**Background**

A rental firm hires out camera drones to film and survey crews. A different crew has each one every week: it travels by car, is unpacked in a field and is often landed hard. The firm needs a bare folding frame for an eight-rotor drone, with electrically retracting landing legs, power distribution, a battery tray and a GPS mast. It fits its own motors, propellers, speed controllers, battery and camera.

**Goals**

- Carry a 4 kg payload at a take-off mass of 11 kg, including a 2.5 kg battery and 150 g of motor, propeller and controller per arm.
- Take 15 or 16 inch propellers with at least 20 mm between tips.
- Weigh no more than 3.2 kg bare.
- Fold by hand, without tools, about 500 times a year. Standing on its legs, the folded frame fits a case of 600 x 520 mm, 600 mm high inside. Spread arms have no play.
- Raise the legs above the camera's mounting face within 8 s, and hold them without power.
- Leave room for a camera hanging 320 mm below that face.
- Hold a 50 g GPS puck at least 80 mm above the top deck.
- Let a damaged arm be changed with hex keys, without soldering.

**Constraints**

- Loads: 27 N upward at each rotor; a landing at three times take-off weight (325 N).
- Supply: six-cell battery, 22.2 V; 1800 W in hover, 4000 W for seconds. Three accessories plug in by XT60.
- Motors bolt on with M3 screws on a 25 mm circle; the camera with four M3 screws at 155 x 222 mm.
- Outdoors, -10 to 40 °C, dust and dew, no flying in rain.
- 1,000 frames a year. A mid-priced professional product: cost counts, but after reliability.
- The maker assembles in house and buys from the usual trade suppliers: machining, sheet metal, forging, casting, plastics and rubber moulding, extrusion, springs, composites, circuit boards and electronics.

The designer's answer:

**What 11 kg asks of an arm and a leg**

In hover each rotor lifts 11 x 9.81 / 8 = 13.5 N, so the 27 N case is twice that. A hard landing puts 325 / 2 = 162 N on each of two legs.

Neighbouring 16 inch propellers need 406.4 + 20 = 426.4 mm between axes, so the motor circle must be at least 426.4 / sin 22.5° = 1,114 mm. I take 1,125, which gives 430.5 mm between axes.

**Eight long arms in a 600 mm case**

Each arm reaches 444 mm from its fold pin to the bumper, and the pins lie at radius 164. Folded sideways, an arm would end at √(164² + 444²) = 473 mm from the middle, or 947 across. Loose plug-in arms would fit, but a hire firm loses loose parts. So the arms fold down like an umbrella and hang in a cage 400 mm across. With the pins 481 mm above the ground, the bumpers stop 37 mm short of it.

**Thrust on a stop, not on a latch**

The pin sits low in a bracket between two plates 37 mm apart. Thrust makes 27 N x 0.398 m = 10.8 N m and presses the arm's end face against the bracket's cheeks, at most 30 mm above the pin: at least 360 N, metal on metal. Had the arms folded upward, a finger-turned latch would carry that in flight.

As it is, the latch only holds the arm up. Arm and motor weigh 0.86 N m about the pin. Three times that, on a lever of 21.9 mm, is 118 N. A half turn of a knob brings a zinc cam behind a hook on the arm and draws it in by 0.6 mm. Its bearing has an eccentric pilot, which moves the cam 0.2 mm either way. Swung tight and locked at assembly, it takes up the casting tolerances. A ball plunger holds the knob open or shut.

At 8,000 a year, arm sockets and brackets are aluminium die castings, with drafted faces, and with the fits and threads machined afterwards. Brass bushes turn on hardened pins, since the hinge moves every working day. Cast spigots carry the arm's moment into the plates: 10.8 N m / 39 mm = 277 N, or 23 MPa in the single lower one.

**Booms and motor seats**

The booms are bought carbon tubes, 25 x 23 mm, bonded and riveted into their sockets. At the socket's mouth they see 9.8 N m on 435 mm³, or 22 MPa. The rivet holes, top and bottom inside the socket, leave 341 mm³ under 10 N m at most: 29 MPa, or about 88 at their edges. Aluminium tube of that size would weigh 72 g instead of 41, a quarter of a kilogram over eight arms.

The motor mount is a moulded clamshell in glass-filled nylon, parted near the boom's axis. A 0.3 mm gap at the seam lets the two collar screws clamp the tube, and pegs in the boom keep the motor upright. A 2 mm laminate plate on top takes the 25 mm circle and three other common patterns.

**Legs that leave the picture and survive the landing**

Each leg is a 25 mm carbon tube with a skid, leaning 13.5° outward for a track of 505 mm. It swings 77° to lie level. Lifting is easy: 50 g of tube at 233 mm and about 80 g at the skid ask 0.47 N m. Landing isn't: 162 N x 106 mm = 17 N m. A servo on the pivot would have to hold all of that.

Instead a small gear motor turns an M4 screw. Its barrel nut runs in a slotted track in the retract's cheeks and swings a fork on the leg. With the leg down, the fork's slot lies only 11° from the track, so the nut becomes a wedge. The landing moment then acts on the screw with a lever of 63 mm, which gives 270 N even without friction. Above a friction of about 0.1 at both faces the wedge holds by itself.

Lifting takes about 52 N at the worst point, or 65 N with a fifth lost in the fork. The motor's rated 0.04 N m gives 2π x 0.04 x 0.25 / 0.0007 = 90 N, taking the screw as 25% efficient. A thrust ball bearing carries this pull. The travel of 18.3 mm is 26 turns, 6.3 s at 250 rpm. A switch at each end stops the motor, and a rise in current stops it at an obstacle.

The retract frame is milled from bar: at 2,000 a year, with bores, track and motor bay all to be cut anyway, a casting tool saves little.

**A deck that is also the wiring**

A harness would need sixteen heavy wires and their joints. I make the lower deck a four-layer board with 3 oz copper, plus in the inner layers and the return outside, so that a scratch can't short the battery. Eight 30 A sockets, one toward each arm, see 4000 / 22.2 / 8 = 22.5 A at peak. A moulded drum encloses their bodies.

The top plate, tray and motor plates are 2 mm glass-epoxy. Carbon laminate would be stiffer and about a sixth lighter, but it conducts, next to live plugs, and the board supplier can rout glass-epoxy along with the deck.

**Hanging battery and camera**

The tray hangs on two 12 mm carbon rails, held in rubber grommets between moulded hangers. Sleeves pinned to the rails keep them from creeping. The camera's screws sit 14 mm from the hangers' screws, so its weight hardly bends the tray. The tray's underside is 366 mm above the ground.

The tray's stops only fence the battery in, and without more it could fall in flight. So two 20 mm hook-and-loop straps hold it down. Each has a sewn eye on one side bar of the stops, runs over the battery, round the other side bar and back onto itself, all above the tray and clear of the camera's plate. The straps are threaded on before these bars are screwed down. At 3 g the battery pulls with 2.5 x 9.81 x 3 = 74 N, which is 18.4 N at each end of a strap, 14 mm from the nearest post: 258 N mm on 4 mm³, or 64 MPa, about a fifth of the laminate's strength.

**A mast that has to duck**

A fixed mast would make the frame 606 mm high, too tall for the case. So it folds forward at its foot, and the disc drops into a window of the top plate. A sprung sleeve covers the hinge and is lifted 10.5 mm to release it.

**Leads, assembly and service**

Battery leads drop from the board to one male and one female plug, so the poles can't be swapped. Retract leads rise through grommets to a controller behind the drum. Motor leads have an 11 mm hole in the arm socket, the boom and a throat in the mount.

The board is built up first, then pillars, brackets, arms and legs. The top plate goes on with latches and mast, and the tray last. An arm comes off by unplugging its leads and drawing one pin held by two screws. Changing a retract is best done with the top plate off, which means 30 screws.

**Check against the brief**

- Propeller gap: met, about 22 mm with 16 inch: 24 at the motor plates, less 2 because the axes lean inward. It shrinks to 20 only 68 mm above the plates.
- Mass: estimated at 2.6 to 2.9 kg; to be weighed.
- Folded size: met for the bare frame, 531 x 463 x 535 mm, mast down. A GPS puck wider than about 30 mm meets the top plate before the mast lies flat; to be tried in the case.
- Folding by hand: met. Freedom from play: up and down, it is set at assembly; sideways, hinge and lug have 0.4 mm of clearance, which only the latch's pull holds still. If an arm rocks, shims beside its bushes must fill the gap. That, and wear over 500 foldings a year, to be tested.
- Legs: met for height, over 60 mm above the camera's face. 6.3 s is calculated; to be timed at -10 °C. Holding without power rests on the screw's friction; to be tested under vibration.
- Camera room: met, 366 mm against 320.
- GPS: met, 93 mm.
- Arm change: met for a complete arm, whose latch is then set again. Moving the old motor and controller across without soldering needs lead plugs that pass the 11 mm hole.
- 27 N per rotor: met for the boom, 88 MPa against some 500 for carbon twill, and for the lower spigot, 23 MPa against some 190 in shear. The nylon mount is still to be worked out, and the whole arm to be proved by a pull test.
- Payload: hangers, inserts and grommets to be tested at 3 g.
- Landing at 325 N: only the screw's load is worked out; leg, fork and the board around the retracts to be tested.
- Power: sockets met, battery plugs met by their rating. The battery plugs feed all eight rotors, and the 180 A peak becomes 4000 / 20 = 200 A (25 A a socket) when the battery sags to 20 V. A 7 mm pair rated 150 A would be 50 A short, so they are 8 mm bullets, bought to a maker's rating of at least 220 A for 10 s. Their size, 15 x 40 mm here, follows the make chosen, and the firm's batteries need the matching halves. The plugs' heating, the battery leads' and the board's are to be tested.
- Holding the battery: not shown yet. The straps' bars see 64 MPa at 3 g, but tightening adds to that, doubled where a strap runs round its bar, and some 95 N on a bar from each strap, which takes only about 48 N of pull by hand, would break it. That pull is to be measured, and the bars made thicker if it comes near; the bars are to be pull-tested, and the straps' grip tried with dust and dew on them.
- Motor, camera and XT60 interfaces: met, with M3 holes on a 25 mm circle and at 155 x 222 mm, and three outlets.
- Dust and dew: boards are coated, but pivots and screws are only greased; to be tested.
- Cost: not costed; the parts are to be priced at 1,000 frames a year before release.

Weak spots that stay open: there is no main fuse, because it would stop every rotor in the air. Only pulling the red plug ends a short in the main supply, so the firm must be asked whether it agrees or wants fused batteries. The mast's hardened stem is magnetic, so the compass needs calibrating with the mast up; if the heading still strays, the stem must be of non-magnetic steel.

design.py (build123d, millimetres) builds the pieces and their assembly, and ends with product, the parts list, where each made piece names the folder of its shop programs. Its other words: bodies: what moves as one, the first standing still; joins: how the copies of a body hold; joints: a tree, each at 0 in the pose drawn; stops: copies that meet at the end of a range; loops: pins that close a linkage; couples: gears, screws, belts and cables; followers: pushed along until they touch; springs: their two ends; cables: drawn only; order: each copy with the way it comes from, and how far; show: about six seconds of the product at work; carries: the load of its use; yearly: how many are made in a year; spec: the ratings, loads, sizes and flows of such a product; drives: what moves each axis; tools: tool points with their payload. Part 1 of 3:

FILE: design.py
"""Folding carbon octocopter frame: eight umbrella arms, two electric retracts, power board, battery tray, GPS mast."""

from math import cos, radians, sin, sqrt, tan

from build123d import *


# ---- Stock and standards
SHEET = 2  # all flat plates
TUBE_D, TUBE_BORE = 25, 23  # booms and legs: standard 25 mm carbon tube
GLUE = 0.1  # on the diameter of a bonded seat
PLAY = 0.05  # off the shaft of a running fit
PRESS = 0.03  # on the shaft of a press fit
DRAFT = 1  # degrees
LEAD_IN, TUBE_EDGE = 0.5, 0.3  # chamfers at the mouths of close seats, and on the tubes' ends
PITCH = {2: 0.4, 2.5: 0.45, 3: 0.5, 4: 0.7}
CLEAR = {2: 2.4, 2.5: 2.9, 3: 3.4}
INSERT_L, INSERT_WALL = 4, 0.5
RIVET_D, RIVET_HOLE = 4, 4.1
PIN_D, PIN_THREAD = 5, 7  # fold and leg pins, hardened and ground, tapped M3 at both ends
BUSH_D, BUSH_L, BUSH_FLANGE_D, BUSH_FLANGE, BUSH_EDGE = 6.5, 4, 9.5, 1, 0.4
BUSH_PRESS = 0.02  # light, so that the cast eye stays under its yield
SOCKET_D = 28  # arm and leg sockets

# ---- Legs; x is outward from the leg's pivot
FOOT_D, FOOT_L, FOOT_DEEP, FOOT_GRIP = 25.8, 31, 22, 0.5
FOOT_GROOVES, FOOT_GROOVE_R = (4.5, 9.5, 14.5), 0.9
SKID_D, SKID_BORE, SKID_L = 16, 14, 445
LEG_TUBE_L, LEG_TUBE_AT = 423.5, 21
LEG_L = LEG_TUBE_AT + LEG_TUBE_L + SKID_D / 2
LEG_LEAN, LEG_SWING = 13.5, 77
LEG_X, LEG_Z = 147, FOOT_D / 2 + LEG_L * cos(radians(LEG_LEAN))
LEG_SOCKET_L, LEG_RIVET_AT, LEG_CONE_AT = 52, 44, 17.2
TEE_L, TEE_H, TEE_WALL, TEE_GAP = 45, 35, 2.2, 0.3
TEE_BOLTS = ((29, 13.6), (0, 10.2))  # height over the skid's axis, seat from the seam
TEE_BOSS_D, TEE_BOSS_H, NUT_AF = 9, 2.2, 5

# ---- Retract unit, within 115 x 34 x 36.5 with its socket in line
RETRACT_TOP, RETRACT_NOSE, RETRACT_TAIL, RETRACT_W = 19, 17, -63, 34
SCREW_Z, SCREW_D, SCREW_END = 10.5, 4, 15
NUT_D = 8
TRACK_R = (NUT_D + PLAY) / 2
FORK_LEAN = LEG_SWING / 2  # of the fork from upright, at both ends of the swing
FORK_ANGLE = LEG_LEAN + FORK_LEAN  # between the fork and the leg's axis
FORK_W, FORK_T, FORK_R, FORK_SLIT, FORK_FLOOR, FORK_SHOULDER = 14, 15.7, 17.7, 4.6, 3.6, (10, 7.5)
# Down-lock: with the leg down the fork's slot lies nearly along the track, so that the nut is a self-locking wedge between horn and cheeks
WEDGE, NUT_DOWN, RUN_OUT = 11, 10.3, 0.5  # the track runs on past both end switches
SLOT_R, HORN_TIP, PRONG_TIP = (NUT_D + PLAY) / 2, 14.5, (11.3, 13.6)  # along and across the slot, from the pivot
SLOT_AT = SCREW_Z * cos(radians(WEDGE)) - NUT_DOWN * sin(radians(WEDGE))
SLOT_END = sqrt(SCREW_Z**2 - SLOT_AT**2)
NUT_UP = (SCREW_Z * cos(radians(WEDGE + LEG_SWING)) - SLOT_AT) / sin(radians(WEDGE + LEG_SWING))
NUT_TRAVEL = NUT_DOWN - NUT_UP
TRACK_ENDS = (NUT_UP - RUN_OUT, NUT_DOWN + RUN_OUT)
STOP_PIN_AT, STOP_PIN_D = (-11.5, -2), 3  # a spur on the socket meets this pin with the leg down
SPUR_TOP, SPUR_TIP, SPUR_SEAT_X, SPUR_SEAT_D, FORK_STOCK = STOP_PIN_AT[1] - STOP_PIN_D / 2 - 0.02, (-14, -6.5), -10.3, 6.35, 0.5
CHEEK_GAP, CHEEK_R, CHEEK_BACK = 16, 8.5, -17.6
FRAME_W = CHEEK_GAP + 2 * BUSH_L
MOTOR_W, MOTOR_H, MOTOR_GEARS, MOTOR_CAN = 12, 10, 9, 15  # standard N20 gear motor
MOTOR_SHAFT_D, MOTOR_SHAFT_L, MOTOR_FLAT, MOTOR_BOSS_D, MOTOR_TAGS, MOTOR_TAG_Y = 3, 10, 0.5, 4, 3, 4
FRAME_BOTTOM, FRAME_CEILING = SCREW_Z - MOTOR_H / 2, SCREW_Z + MOTOR_H / 2
THRUST_T, THRUST_W, THRUST_H, THRUST_BORE = 1.9, 14.9, MOTOR_H - 0.1, 4.03
RACE_D, RACE_H, RACE_RING = 9, 4, 1.2  # standard F4-9M thrust ball bearing; it takes the pull that lifts the leg
HEAD_D, HEAD_L, HEAD_BORE, SET_SCREW_AT = 9, 10, 8.5, 3.5
BAY_FRONT, END_PLAY = -19, 0.2
RACE_X = BAY_FRONT - THRUST_T - RACE_H
HEAD_BACK = RACE_X - HEAD_L
BAY_BACK = HEAD_BACK - END_PLAY - THRUST_T
BAY_W, NECK_W, CHANNEL_W, TAIL_W, WAIST_X = 15, 7, 12.1, 15.5, -38.5
RELIEF_D, POCKET_R, EAR_CORNER_R = 3.175, 3.2, 2.5
RELIEFS = [(x, s * BAY_W / 2) for x in (BAY_FRONT - RELIEF_D / 2, BAY_BACK + RELIEF_D / 2) for s in (1, -1)]
EAR_T, EAR_R, EAR_FLARE, FORK_WINDOW = 4.3, 3, 1.5, 28
EAR_FRONT, EAR_STUD, EAR_BACK = 11.5, -7, -52  # a pillar on each stud ties the retract to the top plate
EARS, STUDS = ([(x, s * (RETRACT_W / 2 - EAR_R)) for x in places for s in (1, -1)] for places in ((EAR_FRONT, EAR_BACK), (EAR_STUD,)))
STUD_L = 10
LIMIT_BOARD, LIMIT_BACK, LIMIT_R, LIMIT_ROOM = (35.5, 8, 1), -20, 2.4, 0.1  # lies face down in the frame's top
LIMIT_X, LIMIT_PAD, GROOVE_W, GROOVE_DEEP = LIMIT_BACK + LIMIT_BOARD[0] / 2, (-17.5, 1), 4.763, 2
SWITCH, SWITCH_PIN_D, SWITCH_PIN_L, SWITCH_FREE, SWITCH_STROKE = (2.8, 3.5, 2.4), 1.2, 3, 4.5, 1.2  # standard detector switch; free: its tip over the board
SWITCH_AHEAD = 1.6  # of the nut at rest
SWITCH_XS, SWITCH_Z = (NUT_DOWN + SWITCH_AHEAD, NUT_UP - SWITCH_AHEAD), RETRACT_TOP - LIMIT_BOARD[2]
SWITCH_PRESSED = SCREW_Z + sqrt(((NUT_D - PLAY + SWITCH_PIN_D) / 2) ** 2 - SWITCH_AHEAD**2) - SWITCH_PIN_D / 2 - (SWITCH_Z - SWITCH_FREE)
COVER_T = 1.21
COVER_SCREWS = [((BAY_FRONT + BAY_BACK) / 2, s * (BAY_W + FRAME_W) / 4) for s in (1, -1)]
COVER_THREAD = 5.5
TAB_X, TAB_W, TAB_H, TAB_R = BAY_BACK - MOTOR_GEARS - MOTOR_CAN - 1.5, 5, 7.5, 1.3  # the cover's tab stands behind the motor, between its terminals
LEG_PIN_L = FRAME_W + 2 * BUSH_FLANGE + 0.2

# ---- Hub
ARMS = 8
ARM_ANGLES = [247.5 + k * 360 / ARMS for k in range(ARMS)]  # the first two carry the red mounts
PILLAR_L, PILLAR_D, PILLAR_SHANK_D, PILLAR_WAIST_D, PILLAR_THREAD = 37, 8.8, 5.4, 4.2, 5.5
PILLAR_R, PILLAR_Y = 80, 134
BOARD_Z = LEG_Z + RETRACT_TOP
DECK_Z = BOARD_Z + SHEET
ROOF_Z = DECK_Z + PILLAR_L
TOP_Z = ROOF_Z + SHEET
PLATE_R, BOARD_R, LOBE_HALF, SHOULDER, BAY_R, BAY_HALF = 167.5, 169.5, 22, (162.5, 30), 150, 23
BOARD_END_R = 142
CORNER_R, LOBE_DIP = 2, 1.2
SHORT_WINDOW = [(80, 13), (108, 24), (127, 14)]  # half outlines along a radius
LONG_WINDOW = [(44, 6), (85, 17), (114, 24), (127, 13)]
FRONT_WINDOW = [(44, 10), (70, 13.5), (98, 13.5), (124, 10)]
WINDOWS = [(SHORT_WINDOW, (0, 180, 225, 315)), (LONG_WINDOW, (45, 135)), (FRONT_WINDOW, (270,))]
WINDOW_R = 6
SPARE_HOLES = [(s * x, e * y) for x, y in ((18, 87), (23, 87), (23, 110), (38, 87)) for s in (1, -1) for e in (1, -1)]
SPARE_D = 3
LEAD_HOLES = [(s * 71, 0) for s in (1, -1)]  # for the retract leads
BOARD_WINDOW, BOARD_WINDOW_R = [(39, -40), (39, -77), (58, -58), (58, -40)], 4  # one on each side, for the accessories' leads

# ---- Arm hinge; x is outward from the fold pin
WHEELBASE, DIHEDRAL = 1125, 4.5
FOLD = 90 + DIHEDRAL
PIN_R, PIN_H = 164, 7
BOOM_Z = 20  # the boom's axis over the pin
SOCKET_FACE, SOCKET_FLOOR, SOCKET_END, ARM_RIVET_AT = 5.3, 8.5, 40, 32
KNUCKLE_R, KNUCKLE_W, HOOK_W, CABLE_HOLE_D = 5.2, 17.8, 10, 11
STOP_FACE = 5.6  # from the pin to the knuckle's flat heel, which meets the bracket's sill and chin with the arm folded
KNUCKLE_WEB = [(9.5, STOP_FACE), (9.5, 13.5), (5.3, 13.5), (-3.5, 3.5)]
LUG_HOLE_AT, LUG_HOLE_D = (0.8, 0, 29), 3.2
BRACKET_GAP, CHEEK_T, SILL_T = 20, 5.5, 1.5
CHIN_BACK, CHIN_W, CHIN_R, CHIN_CLEAR = -2.5, 30.6, 1.5, 0.3  # the chin lies flush in a notch of the power board
SILL_CLEAR = PIN_H - SILL_T - 0.3  # the knuckle over the sill, with the arm folded
BRACKET_FACE = SOCKET_FACE + (BRACKET_GAP / 2 + 0.4) * tan(radians(DRAFT))  # takes the thrust of the socket's drafted face
BRACKET_HEEL, BRACKET_BACK, BRACKET_WEB_Y, BRACKET_SEAT_Y, BRACKET_SEAT_D = -11.5, -21, 12.6, 15.2, 7.5
BRACKET_SCREW, BRACKET_THREAD = (-8, 13), 5
TOP_SPIGOT, SILL_SPIGOT, SPIGOT_H, SPIGOT_PLAY = (-14.5, 13.4, 3), (-8.3, 0, 4), 1.8, 0.1  # place and hole; they locate the bracket and take the arm's moment in shear
BRACKET_POCKETS = [[(-10.5, 10), (-5, 10), (-3, 13), (-10.5, 26.5), (-15.6, 26.5)], [(-0.2, 13), (3.2, 13), (1.4, 35), (-4.6, 35), (-4.6, 28), (-8.5, 28)]]
FOLD_PIN_L = 2 * BRACKET_SEAT_Y - 0.1
LUG_BACK, LUG_TOP, NOTCH_W, NOTCH_R = -4.5, 35.7, HOOK_W + 0.4, 156

# ---- Latch
LATCH_R, LATCH_OPEN = 143, 180
BASE_T, BASE_PILOT_D, BASE_HUB_R, BASE_BOSS_R, BASE_BOSS_H, BASE_SCREW = 3, 11, 7, 3.2, 4, (-9, 14)
BASE_OFFSET, BASE_SWING = 1, 12  # the pilot is eccentric: swung in the slots of its screws, the base draws the shut cam tight against the hook
JOURNAL_D, JOURNAL_STOCK, STEM_D, STEM_FLAT, STEM_KEY, STEM_THREAD = 7, 0.3, 6, 0.9, 4, 6
CAM_T, CAM_RIM, CAM_HUB_R, CAM_IN_R, CAM_OUT_R, CAM_HALF = 3.5, 2.6, 4.6, 7.8, 9.9, 65
CAM_TRACK_R = 9  # off centre, so that the track rises 0.6 from the rim's ends to its middle
CAM_Z = ROOF_Z - BASE_T - 0.1
KNOB_Z = TOP_Z + 0.2
HOOK_R, HOOK_TIP_T, HOOK_T, HOOK_DEEP, HOOK_FILLET = CAM_IN_R + 0.04, 3.6, 4.5, 3, 0.8  # the hook is drawn a little into the cam, as it is set
HOOK_CLEAR = 0.4  # over the hook's tip, and behind the cam's rim
HOOK_TIP = CAM_Z - CAM_T - HOOK_CLEAR - DECK_Z - PIN_H  # over the fold pin
KNOB_UNDER = [(-15.5, 2), (-13.6, 1.6), (-13.2, 0), (6.5, 0), (9, 2.8), (15, 4.2), (22, 4.2), (25, 7)]
KNOB_OVER = [(22.5, 10.8), (17, 10.6), (3, 14), (-3, 14), (-10.5, 12.6)]
KNOB_PLAN = [(-16, 4.2), (-9, 5.8), (2, 6.3), (17, 4.7), (25.5, 5)]
KNOB_CROWN = [(-17, 2, 11.5), (-10.5, 3.2, 12.6), (-3, 3.7, 14), (3, 3.7, 14), (17, 2.5, 10.6), (26, 2.7, 11)]  # where the bevel of the flanks meets the top
KNOB_FLUTES, KNOB_FLUTE_R = [(-4.5, 6), (6.5, 5.8), (13, 5.1)], 1.5
KNOB_H, KNOB_SEAT, KNOB_BORE_D = 15, 7, 5.2
STEM_L, JOURNAL_L = KNOB_Z + STEM_KEY - CAM_Z, TOP_Z - CAM_Z
PLUNGER_D, PLUNGER_L, PLUNGER_COLLAR, BALL_D, BALL_STROKE = 6, 7, (6.5, 1), 5, 1.6  # standard press-in ball plunger
BALL_X, DETENT_SHUT_D, DETENT_OPEN_D = -8.5, 3.8, 2.5  # the shut knob leaves its deep seat at about 4 N on its tail
BALL_Z = TOP_Z + sqrt(BALL_D**2 - DETENT_SHUT_D**2) / 2
BALL_PRESSED = BALL_Z - (KNOB_Z - BALL_STROKE + BALL_D / 2)

# ---- Motor mount; x is outward from the rotor's axis, z is over the boom's axis
MOUNT_RIM, MOUNT_BOTTOM, MOUNT_WALL, MOUNT_GAP = 4, -6, 2, 0.3
MOUNT_TOP = MOUNT_RIM + SHEET
MOTOR_X = (WHEELBASE / 2 - PIN_R + (BOOM_Z + MOUNT_TOP) * sin(radians(DIHEDRAL))) / cos(radians(DIHEDRAL))
BOOM_L = 354
COLLAR_START, COLLAR_SHOULDER, COLLAR_NOSE = -75, -37, -28.5
BOOM_END = SOCKET_FLOOR + BOOM_L - MOTOR_X
PEG_D, PEG_HOLE, PEG_FROM_END = 3, 3.1, 18  # pegs in collar and cap clock the mount on the boom
COLLAR_SECTION = [(16, 0), (15.8, 6.5), (9, 14.5)]
NOSE_SECTION = [(10.5, 0), (10.3, 5), (7, 7.5)]
BAND_W, BAND_H = 6, 0.9
COLLAR_SCREW, INNER_SCREW, OUTER_SCREW, MOUNT_BOSS_R = (-68.5, 18.4), (-36, 18), (25.5, 21.2), 3.9
TRAY_PLAN = [(-38, 16), (-27, 24), (-17, 25.5), (-15, 24.5), (13, 24.5), (15, 25.5), (31, 25.5), (42.5, 13)]
BAY_PLAN = [(-31, 6), (-31, 18.4), (-26, 22.1), (-18.8, 22.4), (19, 22.4), (22, 17.5), (32, 14)]
BUMPER_RIDGE, BUMPER_TOP = 3, 10.5
BUMPER_PLAN = [(32.2, 14), (31, 19), (31, 25.3), (42.3, 12.9)]
BUMPER_CROWN = [(32.5, 13.9), (31.3, 18.5), (31.3, 19.5), (37, 11)]
BUMPER_HOLLOW = {MOUNT_BOTTOM: [(34, 15), (33.6, 19.5), (40.4, 12.2)], BUMPER_RIDGE: [(34.3, 14.8), (33.9, 18.6), (40, 11.9)], 8: [(34.5, 12.5), (34.4, 13.5), (36.2, 10.5)]}
CORNER_POCKET = [(29.1, 17), (29.1, 23.4), (30.1, 23.4), (32.3, 20.7), (32.3, 16)]  # cores the corner beside each outer screw
MOUNT_GATE_X, MOUNT_VENT_D = 27.5, 6
MOUNT_VENTS = [(4, 0), (-8, 14), (-8, -14), (9, 14), (9, -14), (17, 0)]
MOTOR_PLATE_PLAN = [(-27.8, 8.5), (-33, 13.6), (-40, 15), (-40, 20.5), (-28, 24), (-17, 25), (-15, 24), (13, 24), (15, 25), (30, 25), (30, 17), (27.5, 13)]
SHAFT_HOLE_D = 9.5
MOTOR_PATTERNS = [(16, (90, 270)), (19, (0, 180)), (25, (45, 135, 225, 315)), (32, (60, 180, 300))]  # standard outrunner bases
WIRE_SLOT, WIRE_SLOT_W, END_SLOT = ((-22, 9.5), (-12.5, 14)), 4, (18, 20, 5.5)
THROAT_W, THROAT_H, THROAT_END, BAY_FILLET = 16, 6, -25.5, 1  # the way for the leads from the boom to the bay

# ---- Rails and battery tray
RAIL_X, RAIL_D, RAIL_BORE, RAIL_L = 77.5, 12, 10, 300  # standard 12 mm gimbal rails, 155 apart
HANGER_L, HANGER_T, HANGER_BASE, HANGER_SCREW_X, RING_D, RING_BORE = 52, 8, 4.5, 8.5, 27, 21.6
HANGER_SIDE = [(16.5, 0), (16.5, 4.5), (15, 8), (12.3, 30), (13, 49)]
HANGER_WINDOWS = [[(1.2, 4.5), (12, 4.5), (11, 12), (6.5, 21), (1.2, 21)], [(5, 24.5), (9.8, 30), (10.3, 42), (4, 37.2)]]
HANGER_POCKET, HANGER_WEB = [(11.9, 14.5), (10.6, 28.4), (7.4, 23)], 2.4
GROMMET_WEB, GROMMET_FLANGE, GROMMET_LIP = 2, 2, 0.7  # a push-in grommet: only its tapered lip passes through the hole
GROMMET = (16, RAIL_D - 1, 21)  # groove, bore and flange; the rail squeezes the wall by a fifth, and a retract's plug is pushed through the bore
UPPER_HANGER_Y, LOWER_HANGER_Y = 94, 122
RAIL_STOP_D, RAIL_STOP_BORE = 18.5, RAIL_D + 0.2  # sleeves pinned to the rails between the hangers keep rails and tray from creeping
RAIL_STOP_Y, RAIL_STOP_L = (UPPER_HANGER_Y + LOWER_HANGER_Y) / 2, LOWER_HANGER_Y - UPPER_HANGER_Y - HANGER_T - 0.4
GIMBAL_HOLES = [(s * RAIL_X, e * 111) for s in (1, -1) for e in (1, -1)]  # the payload is screwed under the tray, next to its hangers
RAIL_Z = BOARD_Z - HANGER_L
TRAY_Z = RAIL_Z - HANGER_L
TRAY_QUARTER = [(76, 92), (100, 114), (100, 130), (92, 148), (76, 148), (68, 140)]
POST_D, POST_L, POST_PITCH, BAR_W = 5, 14, 52, 6
STOPS = [(0, -126, 0), (0, 100, 0), (-66, 0, 90), (66, 0, 90)]  # middle and heading of each battery stop
STRAP_W, STRAP_T, STRAP_PLAY, STRAP_YS = 20, 1.5, 0.2, (-12, 12)  # the battery's straps, looped round the two side bars between their posts
TRAY_HOLES = [(s * POST_PITCH / 2, y) for s in (1, -1) for y in (-100, -74, 74, 126)]  # other places for the stops
TRAY_HOLES += [(s * x, e * y) for y in (POST_PITCH / 2, 130) for x in (40, 53) for s in (1, -1) for e in (1, -1)]
TRAY_BIG_HOLES = [(0, -36, 9), (-POST_PITCH / 2, 87, 6), (POST_PITCH / 2, 87, 6)]

# ---- GPS mast
MAST_BASE_D, MAST_BASE_H, MAST_POST_D, MAST_POST_H, MAST_SLOT, MAST_PIN_Z, MAST_PIN_D = 9, 2, 7, 10.8, 3, 7.7, 2
MAST_SHOULDER, MAST_KNUCKLE_TOP, MAST_PRESS_L, MAST_LIFT, MAST_WEB = 12.5, 18, 4, 10.5, 1.2
MAST_POST_R, MAST_TONGUE, MAST_THREAD, MAST_LEAD_IN = (MAST_POST_D - PLAY) / 2, MAST_SLOT - 0.1, 4.5, 0.5
MAST_SLOT_Z = MAST_PIN_Z - MAST_POST_R - 0.02  # the folded tongue lies on this floor
MAST_WEB_Z, MAST_WEB_HOLE = MAST_KNUCKLE_TOP + 0.2, 3.2
MAST_SPRING_Z, MAST_SPRING_L, MAST_SPRING_D, MAST_WIRE, MAST_SPRING_FREE = MAST_WEB_Z + MAST_WEB, 15, 5.1, 0.3, 22
MAST_COLLAR_Z, MAST_COLLAR_H, MAST_CUP_D, MAST_SPIGOT_L = MAST_SPRING_Z + MAST_SPRING_L, 1.2, 6, 8
MAST_ROD_D, MAST_ROD_BORE, MAST_ROD_L = 4, 3, 54
MAST_ROD_Z = MAST_COLLAR_Z + MAST_COLLAR_H
MAST_GRIP_D, MAST_CONE_D, MAST_TIP_D, MAST_CONE_TOP = 15, 10.5, 7.6, 35
MAST_RINGS, MAST_RING_R, MAST_RING_DEEP = (12, 18, 24, 30), 1, 0.3  # finger grooves in the cone
MAST_H, DISC_D, DISC_T, DISC_EDGE, DISC_HUB_D, DISC_HUB_L = 93, 29, 1.2, 0.3, 6, 12

# ---- Electrics on the power board
VOLTS = 22.2  # six cells
HUB_AF, HUB_H, HUB_EDGE, HUB_WALL, HUB_FLOOR, HUB_DRAFT = 59, 14.5, 1.2, 1.8, 1.5, 2  # a drum of sixteen facets, split at the sockets' axes
HUB_SCREW_R, HUB_BOSS_D, HUB_PLAY, FUSE_WINDOW = 9, 6.5, 0.2, (6, 10)
JACK_R, JACK_D, JACK_Z = 42, 9, 8  # mouth, nose and axis of each arm's power socket
JACK_BODY, JACK_PINS = (15, 26), (24, 17)  # along the radius, inside the drum; plus, then minus
JACK_SLEEVE_D, JACK_BORE, JACK_DEEP, JACK_SUNK, JACK_POST_D = 6.5, 5.5, 9, 1, 2  # the gold sleeve lies in the nylon nose, round the centre contact
OUTLET_ANGLES, OUTLET_R = (45, 135, 270), 51  # upright, each under a long window of the top plate
OUTLET, OUTLET_PITCH, OUTLET_NOSE, OUTLET_STEP, OUTLET_CORNER, OUTLET_BORE = (15.6, 8.2, 16), 7.2, 7.5, 0.8, 2.6, 3.5  # standard XT60
OUTLET_PINS, POWER_PIN_D = (-OUTLET_PITCH / 2, OUTLET_PITCH / 2), 2.4
HEADER_R, HEADER_PITCH, HEADER_H, HEADER_PIN, HEADER_PIN_L, HEADER_BACK = 104, 2.54, 2.5, 0.64, 6, 1.5  # standard three-pin servo header, lying toward its arm
SIGNAL_HUB_Y, SIGNAL_HUB = -114, (25, 10, 11)
BATTERY_Y, BATTERY_HOLE_D, BATTERY_LEAD_D = -76, 4.4, 6.3  # 8 AWG in silicone
BATTERY_PADS = {"black": (-11, BATTERY_Y), "red": (11, BATTERY_Y)}
LAND_PAD, LAND_HOLE_D, LAND_COVER = (42, 18, 2.5), 7, (42, 18, 1)  # cover the lands of the battery leads under and on the board
PIN_PAD = (116, 26, 3)  # a foam ring covers the sockets' pins under the board
PAD, PAD_Y = (26, 12, 2.5), -114
BULLET_D, BULLET_L, BULLET_PIN_D, BULLET_NOSE_D, BULLET_IN = 15, 40, 8, 11, 16  # 8 mm bullet plugs: a male and a female, so that the poles can't be swapped
BULLETS = {"black": (-48, 80, 95), "red": (42, 84, 76)}  # place and heading on the tray
CONTROLLER_Y, CONTROLLER, CONTROLLER_SCREW, SPACER_H = 104, (56, 42, 1.6), (24, 0), 3  # it lies low behind the hub
# Width, height and depth, poles, pitch, pin and the plug's length; the sockets lie on their boards, and neither plug mates with the other's socket
LEAD_SOCKET, SUPPLY_SOCKET = ((12.4, 6.1, 7), 4, 2.5, 0.64, 7.8), ((5.9, 4.8, 6), 2, 2, 0.5, 6.8)  # standard JST XH and PH, side entry
LEAD_FLOOR, LEAD_BACK = 2, 0.5  # the socket's back wall, and from there to its solder pins
LEAD_SOCKETS, SUPPLY_IN = {"right": (20, -13), "left": (5.5, -13)}, (-15, -14.2)  # on the controller
SUPPLY_OUT, FUSE_AT = (0, 38), (0, 0)  # on the power board; the fuse is inside the hub
LEAD_WAYS = {"right": [(66, 15, 15), (45, 45, 20), (30, 56, 16), (21, 67, 10)],  # the retracts' leads arch over the deck, outside the rear outlets
             "left": [(-66, 15, 15), (-48, 42, 22), (-35, 52, 22), (-22, 54, 13), (-7, 56, 8), (4, 67, 7.5)]}

LOW, HIGH = (Align.CENTER, Align.CENTER, Align.MIN), (Align.CENTER, Align.CENTER, Align.MAX)
LEAN = tan(radians(DRAFT))


def turned(point, angle):
    """A point of the plane, turned about the origin."""
    x, y = point
    return x * cos(radians(angle)) - y * sin(radians(angle)), x * sin(radians(angle)) + y * cos(radians(angle))


def pair(point):
    return [point, (point[0], -point[1])]


def about_x(half):
    return [*half, *[(x, -y) for x, y in reversed(half)]]


def about_y(half):
    return [*half, *[(-x, y) for x, y in reversed(half)]]


def outline(points, plane=Plane.XY, radius=0):
    """A closed polygon on a plane, with its corners rounded."""
    twice_area = sum(a[0] * b[1] - b[0] * a[1] for a, b in zip(points, [*points[1:], points[0]]))
    with BuildSketch(plane) as sketch:
        Polygon(*(points if twice_area > 0 else points[::-1]), align=None)
        if radius:
            fillet(sketch.vertices(), radius)
    return sketch.sketch


def lathe(points):
    """A solid of revolution about z, from its (radius, z) outline."""
    with BuildPart() as solid:
        revolve(outline(points, Plane.XZ), Axis.Z)
    return solid.part


def drilled(d, depth):
    """The room that a twist drill leaves below z = 0."""
    return lathe([(0, 0), (d / 2, 0), (d / 2, -depth), (0, -depth - 0.3 * d)])


def tap_drill(size):
    return round(size - PITCH[size], 2)


def drill_depth(size, thread):
    return round(thread + 2 * PITCH[size], 1)


def tapped(size, thread):
    """A blind tapped hole below z = 0."""
    core, depth = tap_drill(size) / 2, drill_depth(size, thread)
    return lathe([(0, 0), (size / 2, 0), (size / 2, -thread), (core, -thread), (core, -depth), (0, -depth - 0.6 * core)])


def roof(at, way):
    """All that lies beyond a ridge at x = at, in the plane XY; its two faces fall back by the draft."""
    return [(at - way * 30 * LEAN, 30), (at, 0), (at - way * 30 * LEAN, -30), (at + way * 9, -30), (at + way * 9, 30)]


HUB_PILLARS = [turned((PILLAR_R, 0), a) for a in ARM_ANGLES] + pair((0, PILLAR_Y))
LEG_PILLARS = [turned((LEG_X + x, y), a) for a in (0, 180) for x, y in STUDS]
PILLARS = HUB_PILLARS + LEG_PILLARS
BRACKET_SCREWS = [turned(p, a) for a in ARM_ANGLES for p in pair((PIN_R + BRACKET_SCREW[0], BRACKET_SCREW[1]))]
TOP_SPIGOTS = [turned(p, a) for a in ARM_ANGLES for p in pair((PIN_R + TOP_SPIGOT[0], TOP_SPIGOT[1]))]
SILL_SPIGOTS = [turned((PIN_R + SILL_SPIGOT[0], 0), a) for a in ARM_ANGLES]
BASE_PILOTS = [turned((LATCH_R, BASE_OFFSET), a) for a in ARM_ANGLES]
SHUT_DETENTS, OPEN_DETENTS = ([turned((LATCH_R + s * BALL_X, 0), a) for a in ARM_ANGLES] for s in (1, -1))
RETRACT_SCREWS = [turned((LEG_X + x, y), a) for a in (0, 180) for x, y in EARS]
UPPER_HANGERS = [(s * RAIL_X, e * UPPER_HANGER_Y) for s in (1, -1) for e in (1, -1)]
LOWER_HANGERS = [(s * RAIL_X, e * LOWER_HANGER_Y) for s in (1, -1) for e in (1, -1)]
UPPER_HANGER_SCREWS = [(x + s * HANGER_SCREW_X, y) for x, y in UPPER_HANGERS for s in (1, -1)]
LOWER_HANGER_SCREWS = [(x + s * HANGER_SCREW_X, y) for x, y in LOWER_HANGERS for s in (1, -1)]
POSTS = [(x + dx, y + dy) for x, y, a in STOPS for s in (1, -1) for dx, dy in [turned((s * POST_PITCH / 2, 0), a)]]
HUB_SCREWS = [(s * HUB_SCREW_R, 0) for s in (1, -1)]
BOARD_WINDOWS = [[(s * x, y) for x, y in BOARD_WINDOW] for s in (1, -1)]
CONTROLLER_HOLES = [(s * CONTROLLER_SCREW[0], CONTROLLER_SCREW[1]) for s in (1, -1)]
CONTROLLER_SCREWS = [(x, CONTROLLER_Y + y) for x, y in CONTROLLER_HOLES]
MOUNT_SCREWS = [*pair(COLLAR_SCREW), *pair(INNER_SCREW), *pair(OUTER_SCREW)]
MOTOR_HOLES = [turned((d / 2, 0), a) for d, angles in MOTOR_PATTERNS for a in angles]
TOP_PLATE_HOLES = [(CLEAR[2.5], BRACKET_SCREWS), (CLEAR[3], PILLARS + [(0, 0)]), (TOP_SPIGOT[2], TOP_SPIGOTS), (BASE_PILOT_D, BASE_PILOTS),
                   (DETENT_SHUT_D, SHUT_DETENTS), (DETENT_OPEN_D, OPEN_DETENTS), (SPARE_D, SPARE_HOLES)]
BOARD_HOLES = {CLEAR[2.5]: BRACKET_SCREWS + HUB_SCREWS + CONTROLLER_SCREWS, CLEAR[3]: PILLARS + RETRACT_SCREWS + UPPER_HANGER_SCREWS,
               SILL_SPIGOT[2]: SILL_SPIGOTS, GROMMET[0] + 0.2: LEAD_HOLES}
JACK_HOLES = [[turned((r, 0), a) for r in JACK_PINS] for a in ARM_ANGLES]  # plus, then minus
OUTLET_HOLES = [[turned((OUTLET_R + x, 0), a) for x in OUTLET_PINS] for a in OUTLET_ANGLES]
PLATED_HOLES = {BATTERY_HOLE_D: list(BATTERY_PADS.values()), POWER_PIN_D: [p for holes in JACK_HOLES + OUTLET_HOLES for p in holes]}
TRAY_DRILLED = {CLEAR[2.5]: POSTS + TRAY_HOLES, CLEAR[3]: LOWER_HANGER_SCREWS + GIMBAL_HOLES}
MOTOR_PLATE_HOLES = {CLEAR[2.5]: MOUNT_SCREWS[2:], CLEAR[3]: MOTOR_HOLES}


# ================================================================ Hub
def adjusting_slots(angle):
    """The slots for the screws of one latch base, curved about its pilot."""
    with BuildSketch() as slots:
        for x, y in pair(BASE_SCREW):
            swung = [turned((x, y - BASE_OFFSET), s * BASE_SWING) for s in (-1, 0, 1)]
            with BuildLine(mode=Mode.PRIVATE) as path:
                ThreePointArc(*[turned((LATCH_R + u, BASE_OFFSET + v), angle) for u, v in swung])
            SlotArc(path.wire(), CLEAR[2.5])
    return slots.sketch


def make_top_plate():
    lobe = [(PLATE_R - LOBE_DIP, NOTCH_W / 2), (PLATE_R, LOBE_HALF), SHOULDER, turned((BAY_R, -BAY_HALF), 180 / ARMS)]
    lobe = [(x, -y) for x, y in reversed(lobe)] + [(NOTCH_R, -NOTCH_W / 2), (NOTCH_R, NOTCH_W / 2)] + lobe
    with BuildPart() as plate:
        extrude(outline([turned(p, a) for a in ARM_ANGLES for p in lobe], radius=CORNER_R), SHEET)
        for half, angles in WINDOWS:
            for a in angles:
                extrude(outline([turned(p, a) for p in about_x(half)], radius=WINDOW_R), SHEET, mode=Mode.SUBTRACT)
        for a in ARM_ANGLES:
            extrude(adjusting_slots(a), SHEET, both=True, mode=Mode.SUBTRACT)
        for d, places in TOP_PLATE_HOLES:
            with Locations(*places):
                Hole(d / 2)
    return plate.part


def board_edge():
    points = []
    for a in ARM_ANGLES:
        between = round(a + 180 / ARMS) % 360
        points += [turned(p, a) for p in pair((BOARD_R, -LOBE_HALF))]
        if between % 180:  # the edge runs straight over each retract
            points += [turned(p, between) for p in pair((BAY_R if between % 90 else BOARD_END_R, -BAY_HALF))]
    return outline(points, radius=2 * CORNER_R)


def make_power_board():
    with BuildPart() as board:
        extrude(board_edge(), SHEET)
        back, half = PIN_R + CHIN_BACK - CHIN_CLEAR, CHIN_W / 2 + CHIN_CLEAR
        for a in ARM_ANGLES:
            extrude(outline([turned(p, a) for p in about_x([(back, half), (BOARD_R + 5, half)])], radius=CHIN_R), SHEET, mode=Mode.SUBTRACT)
        for window in BOARD_WINDOWS:
            extrude(outline(window, radius=BOARD_WINDOW_R), SHEET, mode=Mode.SUBTRACT)
        for d, places in (*BOARD_HOLES.items(), *PLATED_HOLES.items()):
            with Locations(*places):
                Hole(d / 2)
    return board.part


def pillar_profile():
    half = [(PILLAR_D / 2, 0), (PILLAR_D / 2, 1), (PILLAR_SHANK_D / 2, 4), (PILLAR_SHANK_D / 2, 10), (PILLAR_WAIST_D / 2, 12)]
    return half + [(r, PILLAR_L - z) for r, z in reversed(half)]


def make_pillar():
    with BuildPart() as pillar:
        revolve(outline([(0, 0), *pillar_profile(), (0, PILLAR_L)], Plane.XZ), Axis.Z)
        with Locations(Pos(0, 0, PILLAR_L), Rot(180, 0, 0)):
            add(tapped(3, PILLAR_THREAD), mode=Mode.SUBTRACT)
    return pillar.part


def hub_section(z, inset=0.0):
    """The drum at height z, less inset all round; it is widest at its seam."""
    with BuildSketch(Plane.XY.offset(z)) as section:
        RegularPolygon(HUB_AF / 2 - inset - abs(z - JACK_Z) * tan(radians(HUB_DRAFT)), 2 * ARMS, major_radius=False, rotation=90 / ARMS)
    return section.sketch


def hub_room(floor):
    """The inside of one half of the drum, from the seam to that height."""
    with BuildPart() as room:
        loft([hub_section(z, HUB_WALL) for z in (JACK_Z, floor)])
        fillet(room.edges().filter_by_position(Axis.Z, floor - 0.01, floor + 0.01), HUB_WALL / 2)
    return room.part


def jack_seats():
    """The round seats for the sockets' noses, half in each half of the drum."""
    with BuildPart() as seats:
        for a in ARM_ANGLES:
            with BuildSketch(Plane.YZ.rotated((0, 0, a)).offset(JACK_BODY[1])):
                with Locations((0, JACK_Z)):
                    Circle((JACK_D + HUB_PLAY) / 2)
            extrude(amount=HUB_AF / 2 - JACK_BODY[1] + 1)
    return seats.part


def hub_half(end, floor):
    """A cup from the seam to the height end, with a bevelled edge there."""
    bevel = end + HUB_EDGE * (1 if end < JACK_Z else -1)
    with BuildPart() as half:
        loft([hub_section(JACK_Z), hub_section(bevel), hub_section(end, HUB_EDGE)], ruled=True)
        add(hub_room(floor), mode=Mode.SUBTRACT)
        add(jack_seats(), mode=Mode.SUBTRACT)
    return half.part


def make_hub_base():
    inner, outer = JACK_BODY
    with BuildPart() as base:
        add(hub_half(0, HUB_FLOOR))
        with BuildSketch():
            with PolarLocations((inner + outer) / 2, ARMS, ARM_ANGLES[0]):
                RectangleRounded(outer - inner + 2 * HUB_PLAY, JACK_D + 2 * HUB_PLAY, 2 * HUB_PLAY)
            with Locations(FUSE_AT):
                RectangleRounded(*FUSE_WINDOW, 1)
        extrude(amount=HUB_FLOOR + 1, mode=Mode.SUBTRACT)
        with Locations(*HUB_SCREWS):
            Hole(CLEAR[2.5] / 2)
    return base.part


def make_hub_cover():
    ceiling = HUB_H - HUB_WALL
    with BuildPart() as cover:
        add(hub_half(HUB_H, ceiling))
        with Locations(*[(x, y, HUB_FLOOR) for x, y in HUB_SCREWS]):
            Cone(HUB_BOSS_D / 2, HUB_BOSS_D / 2 + 0.2, ceiling - HUB_FLOOR, align=LOW)
            Cylinder(1.25 + INSERT_WALL, INSERT_L, align=LOW, mode=Mode.SUBTRACT)
            Cone(1.7, 1.5, ceiling - HUB_FLOOR, align=LOW, mode=Mode.SUBTRACT)
        roots = cover.edges().filter_by(GeomType.CIRCLE).filter_by_position(Axis.Z, ceiling - 0.01, ceiling + 0.01)
        fillet(roots.filter_by(lambda e: e.is_closed and e.radius > HUB_BOSS_D / 2), HUB_WALL / 4)
    return cover.part


def make_controller_board():
    with BuildPart() as board:
        with BuildSketch():
            RectangleRounded(*CONTROLLER[:2], CORNER_R)
        extrude(amount=CONTROLLER[2])
        with Locations(*CONTROLLER_HOLES):
            Hole(CLEAR[2.5] / 2)
    return board.part


# ================================================================ Arm hinge and latch
def bracket_face(z):
    """Where the bracket's front face, square to the locked boom, lies at height z."""
    return BRACKET_FACE / cos(radians(DIHEDRAL)) - (z - PIN_H) * tan(radians(DIHEDRAL))


def bracket_side():
    return [(BRACKET_HEEL, 0), (bracket_face(0), 0), (bracket_face(PILLAR_L), PILLAR_L), (BRACKET_BACK, PILLAR_L), (BRACKET_BACK + 0.05, PILLAR_L - 1.5)]


def bracket_recesses(side):
    """The pockets and the screw seat in the outer face of one cheek."""
    floor = Plane.XZ.offset(-side * BRACKET_WEB_Y)
    with BuildPart() as recesses:
        for points in BRACKET_POCKETS:
            extrude(outline(points, floor, 0.8), 5, dir=(0, side, 0), taper=-3)
        fillet(recesses.edges().filter_by_position(Axis.Y, side * BRACKET_WEB_Y - 0.01, side * BRACKET_WEB_Y + 0.01), 0.5)
        with Locations(Location((0, side * BRACKET_SEAT_Y, PIN_H), (-90 * side, 0, 0))):
            Cone(BRACKET_SEAT_D / 2, BRACKET_SEAT_D / 2 + 0.2, 2, align=LOW)
    return recesses.part


def spigot(hole):
    """A cast spigot, with its lead-in, for a hole in a plate."""
    root = (hole - SPIGOT_PLAY) / 2
    tip = root - 2 * SPIGOT_H * LEAN
    return lathe([(0, 0), (root, 0), (tip, SPIGOT_H - 0.3), (tip - 0.3, SPIGOT_H), (0, SPIGOT_H)])


def bracket_blank():
    """The hinge bracket as cast."""
    inner, outer, spread = BRACKET_GAP / 2, BRACKET_GAP / 2 + CHEEK_T, PILLAR_L * LEAN
    channel = [(outer, 0), (outer + spread, PILLAR_L), (inner + spread, PILLAR_L), (inner, SILL_T)]
    with BuildPart() as blank:
        extrude(outline(about_y(channel), Plane.YZ), 25, both=True)
        extrude(outline(bracket_side(), Plane.XZ), 25, both=True, mode=Mode.INTERSECT)
        extrude(outline(about_x([(CHIN_BACK, CHIN_W / 2), (STOP_FACE + 5, CHIN_W / 2)]), radius=CHIN_R), -SHEET, taper=2 * DRAFT)
        extrude(outline(about_x([(STOP_FACE, inner), (STOP_FACE + 6, inner)])), SILL_T + 1, mode=Mode.SUBTRACT)
        extrude(outline(about_x([(STOP_FACE, outer), (STOP_FACE + 6, outer)])), -SHEET, mode=Mode.SUBTRACT)
        for side in (1, -1):
            add(bracket_recesses(side), mode=Mode.SUBTRACT)
        with Locations(*[(x, y, PILLAR_L) for x, y in pair(TOP_SPIGOT[:2])]):
            add(spigot(TOP_SPIGOT[2]))
        with Locations(Location(SILL_SPIGOT[:2], (180, 0, 0))):
            add(spigot(SILL_SPIGOT[2]))
    return blank.part


def make_hinge_bracket():
    with BuildPart() as bracket:
        add(bracket_blank())
        with Locations(Location((0, 0, PIN_H), (90, 0, 0))):
            Hole(PIN_D / 2)
        with Locations(*pair(BRACKET_SCREW)):
            with Locations(Pos(0, 0, PILLAR_L), Rot(180, 0, 0)):
                add(tapped(2.5, BRACKET_THREAD), mode=Mode.SUBTRACT)
    return bracket.part


def hook_outline():
    """Hook and lug from the side; the hook is laid out level and turned onto the boom's axis."""
    face, clear, throat = LATCH_R + HOOK_R - PIN_R, LATCH_R + CAM_OUT_R + HOOK_CLEAR - PIN_R, HOOK_TIP - HOOK_DEEP
    back, under = face - HOOK_TIP_T, throat - HOOK_T
    level = [(4.5, 26.4), (-2, 24), (-9, under), (back + 2.5, under), (back, throat - 1.5), (back, HOOK_TIP - 1), (back + 1, HOOK_TIP),
             (face + 1, HOOK_TIP), (face + 1, throat), (clear, throat), (clear + 1.5, HOOK_TIP), (LUG_BACK, 30)]
    lug = [(LUG_BACK + LUG_TOP * tan(radians(DIHEDRAL)), LUG_TOP), (7.3, LUG_TOP), (8.1, 33)]
    with BuildSketch(Plane.XZ) as side:
        add(outline([turned(p, -DIHEDRAL) for p in level] + lug))
        for corner in ((clear, throat), (-2, 24)):
            fillet(side.vertices().sort_by_distance(turned(corner, -DIHEDRAL))[0], HOOK_FILLET)
    return side.sketch


def hook_rounding():
    """What comes off the hook's tip so that it lies in the curve of the cam's rim, with a fillet at its root."""
    outer, throat = CAM_OUT_R + HOOK_CLEAR / 2, HOOK_TIP - HOOK_DEEP
    with BuildPart() as rounding:
        with BuildSketch(Plane.XZ) as section:
            add(outline([(HOOK_R, HOOK_TIP + 1), (HOOK_R, throat + 0.15), (outer, throat + 0.02), (outer, HOOK_TIP + 1)]))
            fillet(section.vertices().sort_by_distance((HOOK_R, throat))[0], HOOK_FILLET)
        revolve(axis=Axis.Z)
    return Rot(0, DIHEDRAL, 0) * Pos(LATCH_R - PIN_R, 0, 0) * Rot(0, 0, 180) * rounding.part


def arm_socket_blank():
    """The arm socket before it is cored and machined."""
    with BuildPart() as blank:
        with BuildSketch(Plane.YZ.offset(SOCKET_FACE)):
            with Locations((0, BOOM_Z)):
                Circle(SOCKET_D / 2)
        extrude(amount=SOCKET_END - SOCKET_FACE)
        extrude(outline(roof(SOCKET_FACE, -1)), 40, mode=Mode.SUBTRACT)
        with BuildSketch(Plane.XZ):
            Circle(KNUCKLE_R)
            Polygon((0, 0), (KNUCKLE_R, 0), (SILL_CLEAR, STOP_FACE), *KNUCKLE_WEB, align=None)
        extrude(amount=KNUCKLE_W / 2, both=True, taper=DRAFT)
        extrude(hook_outline(), HOOK_W / 2, both=True, taper=DRAFT)
        add(hook_rounding(), mode=Mode.SUBTRACT)
    return blank.part


def cable_way():
    with BuildPart() as hole:
        with BuildSketch(Plane.YZ.offset(SOCKET_FACE)):
            with Locations((0, BOOM_Z)):
                Circle(CABLE_HOLE_D / 2)
        extrude(amount=SOCKET_FLOOR, taper=-2 * DRAFT)
    return hole.part


def tube_seat(depth):
    """The bored seat for a bonded tube, below z = 0, with its lead-in."""
    r = (TUBE_D + GLUE) / 2
    return lathe([(0, 0), (r + LEAD_IN, 0), (r, -LEAD_IN), (r, -depth), (0, -depth)])


def make_arm_socket():
    with BuildPart() as socket:
        add(arm_socket_blank())
        with Locations(Location(LUG_HOLE_AT, (90, 0, 0))):
            Hole(LUG_HOLE_D / 2)
        with Locations(Rot(90, 0, 0)):
            Hole(BUSH_D / 2)
        with Locations(Location((SOCKET_END, 0, BOOM_Z), (0, 90, 0))):
            add(tube_seat(SOCKET_END - SOCKET_FLOOR), mode=Mode.SUBTRACT)
        add(cable_way(), mode=Mode.SUBTRACT)
        with Locations((ARM_RIVET_AT, 0, BOOM_Z)):
            Hole(RIVET_HOLE / 2)
    return socket.part


def pivot_pin(length):
    with BuildPart() as pin:
        Cylinder((PIN_D - PLAY) / 2, length)
        chamfer(pin.edges().filter_by(GeomType.CIRCLE), 0.3)
        with Locations(Pos(0, 0, length / 2), Location((0, 0, -length / 2), (180, 0, 0))):
            add(tapped(3, PIN_THREAD), mode=Mode.SUBTRACT)
    return pin.part


def make_fold_pin():
    return pivot_pin(FOLD_PIN_L)


def make_leg_pin():
    return pivot_pin(LEG_PIN_L)


def make_pivot_bush():
    with BuildPart() as bush:
        Cylinder((BUSH_D + BUSH_PRESS) / 2, BUSH_L, align=HIGH)
        chamfer(bush.edges().sort_by(Axis.Z)[0], 0.3)
        Cylinder(BUSH_FLANGE_D / 2, BUSH_FLANGE, align=LOW)
        chamfer(bush.edges().sort_by(Axis.Z)[-1], BUSH_EDGE)
        Hole(PIN_D / 2)
    return bush.part


def base_blank():
    """The latch base before it is cored and machined."""
    x, y = BASE_SCREW
    with BuildPart() as blank:
        extrude(outline(about_x([(x - 2.5, y), (x + 2.5, y), (3, 4)])), -BASE_T, taper=2 * DRAFT)
        Cone(BASE_HUB_R - 0.15, BASE_HUB_R, BASE_T, align=HIGH)
        with Locations((0, BASE_OFFSET)):
            add(spigot(BASE_PILOT_D))
        with Locations(*pair(BASE_SCREW)):
            Cone(BASE_BOSS_R - 0.2, BASE_BOSS_R, BASE_BOSS_H, align=HIGH)
    return blank.part


def make_latch_base():
    with BuildPart() as base:
        add(base_blank())
        Hole(JOURNAL_D / 2)
        with Locations(*pair(BASE_SCREW)):
            Hole(1.25)
    return base.part


def cam_sector():
    with BuildSketch() as sector:
        with BuildLine():
            ends = pair(turned((CAM_OUT_R, 0), CAM_HALF))
            ThreePointArc(ends[0], (CAM_OUT_R, 0), ends[1])
            Polyline(ends[0], (0, 0), ends[1])
        make_face()
    return sector.sketch


def cam_track():
    """The room inside the cam's rim, which narrows from both ends to draw the hook in."""
    with BuildSketch(Plane.XY.offset(-CAM_T)) as track:
        with Locations((CAM_IN_R - CAM_TRACK_R, 0)):
            Circle(CAM_TRACK_R)
    return track.sketch


def cam_blank():
    """The latch cam as cast."""
    flat, journal = STEM_D / 2 - STEM_FLAT, JOURNAL_D / 2 + JOURNAL_STOCK
    with BuildPart() as blank:
        extrude(cam_sector(), CAM_T + CAM_RIM, dir=(0, 0, -1), taper=DRAFT)
        extrude(cam_track(), CAM_RIM + 1, dir=(0, 0, -1), taper=-DRAFT, mode=Mode.SUBTRACT)
        Cone(CAM_HUB_R - 0.1, CAM_HUB_R, CAM_T, align=HIGH)
        Cone(journal, journal - 0.1, JOURNAL_L, align=LOW)
        with Locations((0, 0, JOURNAL_L)):
            Cone(STEM_D / 2 - PLAY / 2, STEM_D / 2 - 0.1, STEM_L - JOURNAL_L, align=LOW)
        extrude(outline([(flat, JOURNAL_L), (STEM_D, JOURNAL_L), (STEM_D, STEM_L), (flat - 0.06, STEM_L)], Plane.XZ), STEM_D, both=True, mode=Mode.SUBTRACT)
    return blank.part


def make_latch_cam():
    with BuildPart() as cam:
        add(cam_blank())
        add(tube(2 * JOURNAL_D, JOURNAL_D - PLAY, JOURNAL_L), mode=Mode.SUBTRACT)
        with Locations((0, 0, STEM_L)):
            add(tapped(2.5, STEM_THREAD), mode=Mode.SUBTRACT)
    return cam.part

def knob_hollows():
    """The keyed seat for the stem, the plunger's seat and the hollow of the tail."""
    with BuildPart() as hollows:
        with BuildSketch():
            Circle(STEM_D / 2)
            with Locations((STEM_D - STEM_FLAT + PLAY, 0)):
                Rectangle(STEM_D, STEM_D, mode=Mode.SUBTRACT)
        extrude(amount=STEM_KEY, taper=DRAFT / 2)
        with Locations((BALL_X, 0, 0)):
            Cylinder((PLUNGER_D - 2 * PRESS) / 2, PLUNGER_L + 0.5, align=LOW)
            Cylinder(PLUNGER_COLLAR[0] / 2 + 0.05, PLUNGER_COLLAR[1], align=LOW)
        extrude(outline(about_x([(5.2, 3.6), (21, 2.5)]), radius=1.2), 8.4, taper=2 * DRAFT)
    return hollows.part


def make_latch_knob():
    with BuildPart() as knob:
        loft([outline(about_x(KNOB_PLAN), radius=2), outline(about_x([(0.97 * x, y - 0.8) for x, y in KNOB_PLAN]), Plane.XY.offset(KNOB_H), 2)])
        extrude(outline(KNOB_UNDER + KNOB_OVER, Plane.XZ), 8, both=True, mode=Mode.INTERSECT)
        loft([outline(about_y([(8, -1), (8, z - 4.5), (y, z + 0.05)]), Plane.YZ.offset(x)) for x, y, z in KNOB_CROWN], ruled=True, mode=Mode.INTERSECT)
        for x, y in KNOB_FLUTES:
            with Locations(*pair((x, y + KNOB_FLUTE_R - 0.5))):
                Cone(KNOB_FLUTE_R, KNOB_FLUTE_R + 0.9, KNOB_H, align=LOW, mode=Mode.SUBTRACT)
        add(knob_hollows(), mode=Mode.SUBTRACT)
        with Locations((0, 0, KNOB_SEAT)):
            Cone(KNOB_BORE_D / 2, KNOB_BORE_D / 2 + 0.2, 8, align=LOW, mode=Mode.SUBTRACT)
        Hole(CLEAR[2.5] / 2)
    return knob.part


def tube(outer, bore, length):
    with BuildPart() as part:
        Cylinder(outer / 2, length, align=LOW)
        Hole(bore / 2)
    return part.part


# ================================================================ Motor mount
def collar_section(half, x, side, grow=0.0):
    """Half of the eight-sided collar across the boom, above (1) or below (-1) the seam."""
    return outline(about_y([(y + grow, side * (z + grow * bool(z))) for y, z in half]), Plane.YZ.offset(x))


def half_collar(side):
    """What cap and body share: the collar with its raised band and sloping nose, before it is bored."""
    rows = [(COLLAR_SECTION, COLLAR_START - 0.5, -1), (COLLAR_SECTION, COLLAR_START + 2.5, BAND_H), (COLLAR_SECTION, COLLAR_START + BAND_W, BAND_H),
            (COLLAR_SECTION, COLLAR_START + BAND_W + 2.5, 0), (COLLAR_SECTION, COLLAR_SHOULDER, 0), (NOSE_SECTION, COLLAR_NOSE, 0)]
    with BuildPart() as collar:
        loft([collar_section(half, x, side, grow) for half, x, grow in rows], ruled=True)
        for x, way in ((COLLAR_START - 0.2, -1), (COLLAR_NOSE - 0.1, 1)):
            extrude(outline(roof(x, way), Plane.XZ), 30, both=True, mode=Mode.SUBTRACT)
    return collar.part


def boom_seat():
    """The seat for the boom, and the funnel that leads the cables on to the bay."""
    with BuildPart() as seat:
        profile = [(COLLAR_START - 1, 0), (COLLAR_START - 1, TUBE_D / 2), (BOOM_END, TUBE_D / 2), (BOOM_END + 0.3, TUBE_BORE / 2),
                   (COLLAR_SHOULDER + 1.5, TUBE_BORE / 2 - 0.5), (COLLAR_NOSE - 2, 6.5), (COLLAR_NOSE - 1.7, 0)]
        revolve(outline(profile), Axis.X)
    return seat.part


def boom_peg(side):
    with BuildPart() as peg:
        with Locations(Location((BOOM_END - PEG_FROM_END, 0, side * (TUBE_BORE / 2 - 0.6)), (90 - 90 * side, 0, 0))):
            Cone(PEG_D / 2 - 0.1, PEG_D / 2, 2.2, align=LOW)
        chamfer(peg.edges().filter_by(GeomType.CIRCLE).sort_by(SortBy.RADIUS)[0], 0.4)
    return peg.part


def lead_throat():
    """The way for the speed controller's leads, mostly in the body and the rest in the cap."""
    floor = MOUNT_BOTTOM + MOUNT_WALL
    plan = outline(about_x([(COLLAR_SHOULDER, THROAT_W / 2), (THROAT_END, THROAT_W / 2)]))
    with BuildPart() as throat:
        for z in (floor, floor + THROAT_H):
            extrude(plan, z, taper=2 * DRAFT)
    return throat.part


def make_mount_cap():
    with BuildPart() as cap:
        add(half_collar(1))
        with Locations(*pair(COLLAR_SCREW)):
            Cone(MOUNT_BOSS_R, MOUNT_BOSS_R - 0.2, MOUNT_TOP, align=LOW)
        with Locations(*pair(INNER_SCREW)):
            Cone(MOUNT_BOSS_R, MOUNT_BOSS_R - 0.15, MOUNT_RIM, align=LOW)
        with Locations(*[(x, y, MOUNT_TOP) for x, y in pair(COLLAR_SCREW)]):
            Cone(2.5, 2.7, 8, align=LOW, mode=Mode.SUBTRACT)
        extrude(motor_plate_edge(Plane.XY.offset(MOUNT_RIM), 0.3), 12, taper=-2 * DRAFT, mode=Mode.SUBTRACT)
        add(boom_seat(), mode=Mode.SUBTRACT)
        add(boom_peg(1))
        add(lead_throat(), mode=Mode.SUBTRACT)
        with Locations(*MOUNT_SCREWS[:4]):
            Hole(CLEAR[2.5] / 2)
        split(bisect_by=Plane.XY.offset(MOUNT_GAP))
    return cap.part


def mount_bay():
    """The room under the motor plate for a slim speed controller, to 48 x 25 x 5; a thicker one is tied under the floor, through the vents."""
    with BuildPart() as bay:
        plan = outline(about_x(BAY_PLAN), radius=1.5 * BAY_FILLET)
        extrude(plan, MOUNT_BOTTOM + MOUNT_WALL, taper=2 * DRAFT)
        fillet(bay.faces().sort_by(Axis.Z)[0].edges(), BAY_FILLET)
        extrude(plan, MOUNT_RIM, taper=-2 * DRAFT)
    return bay.part


def bumper_hollow():
    with BuildPart() as hollow:
        loft([outline(about_x(half), Plane.XY.offset(z)) for z, half in BUMPER_HOLLOW.items()], ruled=True)
        for side in zip(*map(pair, CORNER_POCKET)):
            extrude(outline(list(side), Plane.XY.offset(MOUNT_BOTTOM)), MOUNT_RIM - MOUNT_BOTTOM - MOUNT_WALL, taper=DRAFT)
    return hollow.part


def make_mount_body():
    floor = MOUNT_BOTTOM + MOUNT_WALL
    with BuildPart() as body:
        extrude(outline(about_x(TRAY_PLAN)), MOUNT_BOTTOM, taper=2 * DRAFT)
        extrude(outline(about_x(TRAY_PLAN)), MOUNT_RIM, taper=2 * DRAFT)
        extrude(outline(about_x([(-45, 23), (COLLAR_NOSE - 3, 23), (COLLAR_NOSE - 2, 12), (COLLAR_NOSE + 0.5, 11.5)])), MOUNT_RIM, taper=-2 * DRAFT, mode=Mode.SUBTRACT)
        loft([outline(about_x(BUMPER_PLAN), Plane.XY.offset(BUMPER_RIDGE)), outline(about_x(BUMPER_CROWN), Plane.XY.offset(BUMPER_TOP))], ruled=True)
        add(half_collar(-1))
        with Locations(*MOUNT_SCREWS[:4]):
            Cone(MOUNT_BOSS_R - 0.2, MOUNT_BOSS_R, -MOUNT_BOTTOM, align=HIGH)
        with Locations(*pair(INNER_SCREW)):
            Cylinder(MOUNT_BOSS_R - 0.5, MOUNT_GAP, align=LOW)
        add(boom_seat(), mode=Mode.SUBTRACT)
        add(boom_peg(-1))
        add(mount_bay(), mode=Mode.SUBTRACT)
        extrude(outline(about_x([(MOUNT_GATE_X, 13), (31.7, 13)]), Plane.XY.offset(floor + BAY_FILLET), 1), -MOUNT_WALL - BAY_FILLET, mode=Mode.SUBTRACT)
        add(bumper_hollow(), mode=Mode.SUBTRACT)
        add(lead_throat(), mode=Mode.SUBTRACT)
        with Locations(*MOUNT_VENTS):
            Hole(MOUNT_VENT_D / 2)
        with Locations(*MOUNT_SCREWS):
            Hole(CLEAR[2.5] / 2)
        with Locations(*[(x, y, MOUNT_BOTTOM) for x, y in MOUNT_SCREWS]):
            Cylinder(1.25 + INSERT_WALL, INSERT_L, align=LOW, mode=Mode.SUBTRACT)
    return body.part


def motor_plate_edge(plane=Plane.XY, room=0.0):
    return outline(about_x([(x - room * (x < 0), y - room * (y < 16)) for x, y in MOTOR_PLATE_PLAN]), plane, 1.7)


def make_motor_plate():
    with BuildPart() as plate:
        with BuildSketch():
            add(motor_plate_edge())
            Circle(SHAFT_HOLE_D / 2, mode=Mode.SUBTRACT)
            for start, end in zip(*map(pair, WIRE_SLOT)):
                SlotCenterPoint((Vector(start) + Vector(end)) / 2, end, WIRE_SLOT_W, mode=Mode.SUBTRACT)
            with Locations((END_SLOT[0], 0)):
                SlotOverall(*END_SLOT[1:], rotation=90, mode=Mode.SUBTRACT)
        extrude(amount=SHEET)
        for d, places in MOTOR_PLATE_HOLES.items():
            with Locations(*places):
                Hole(d / 2)
    return plate.part
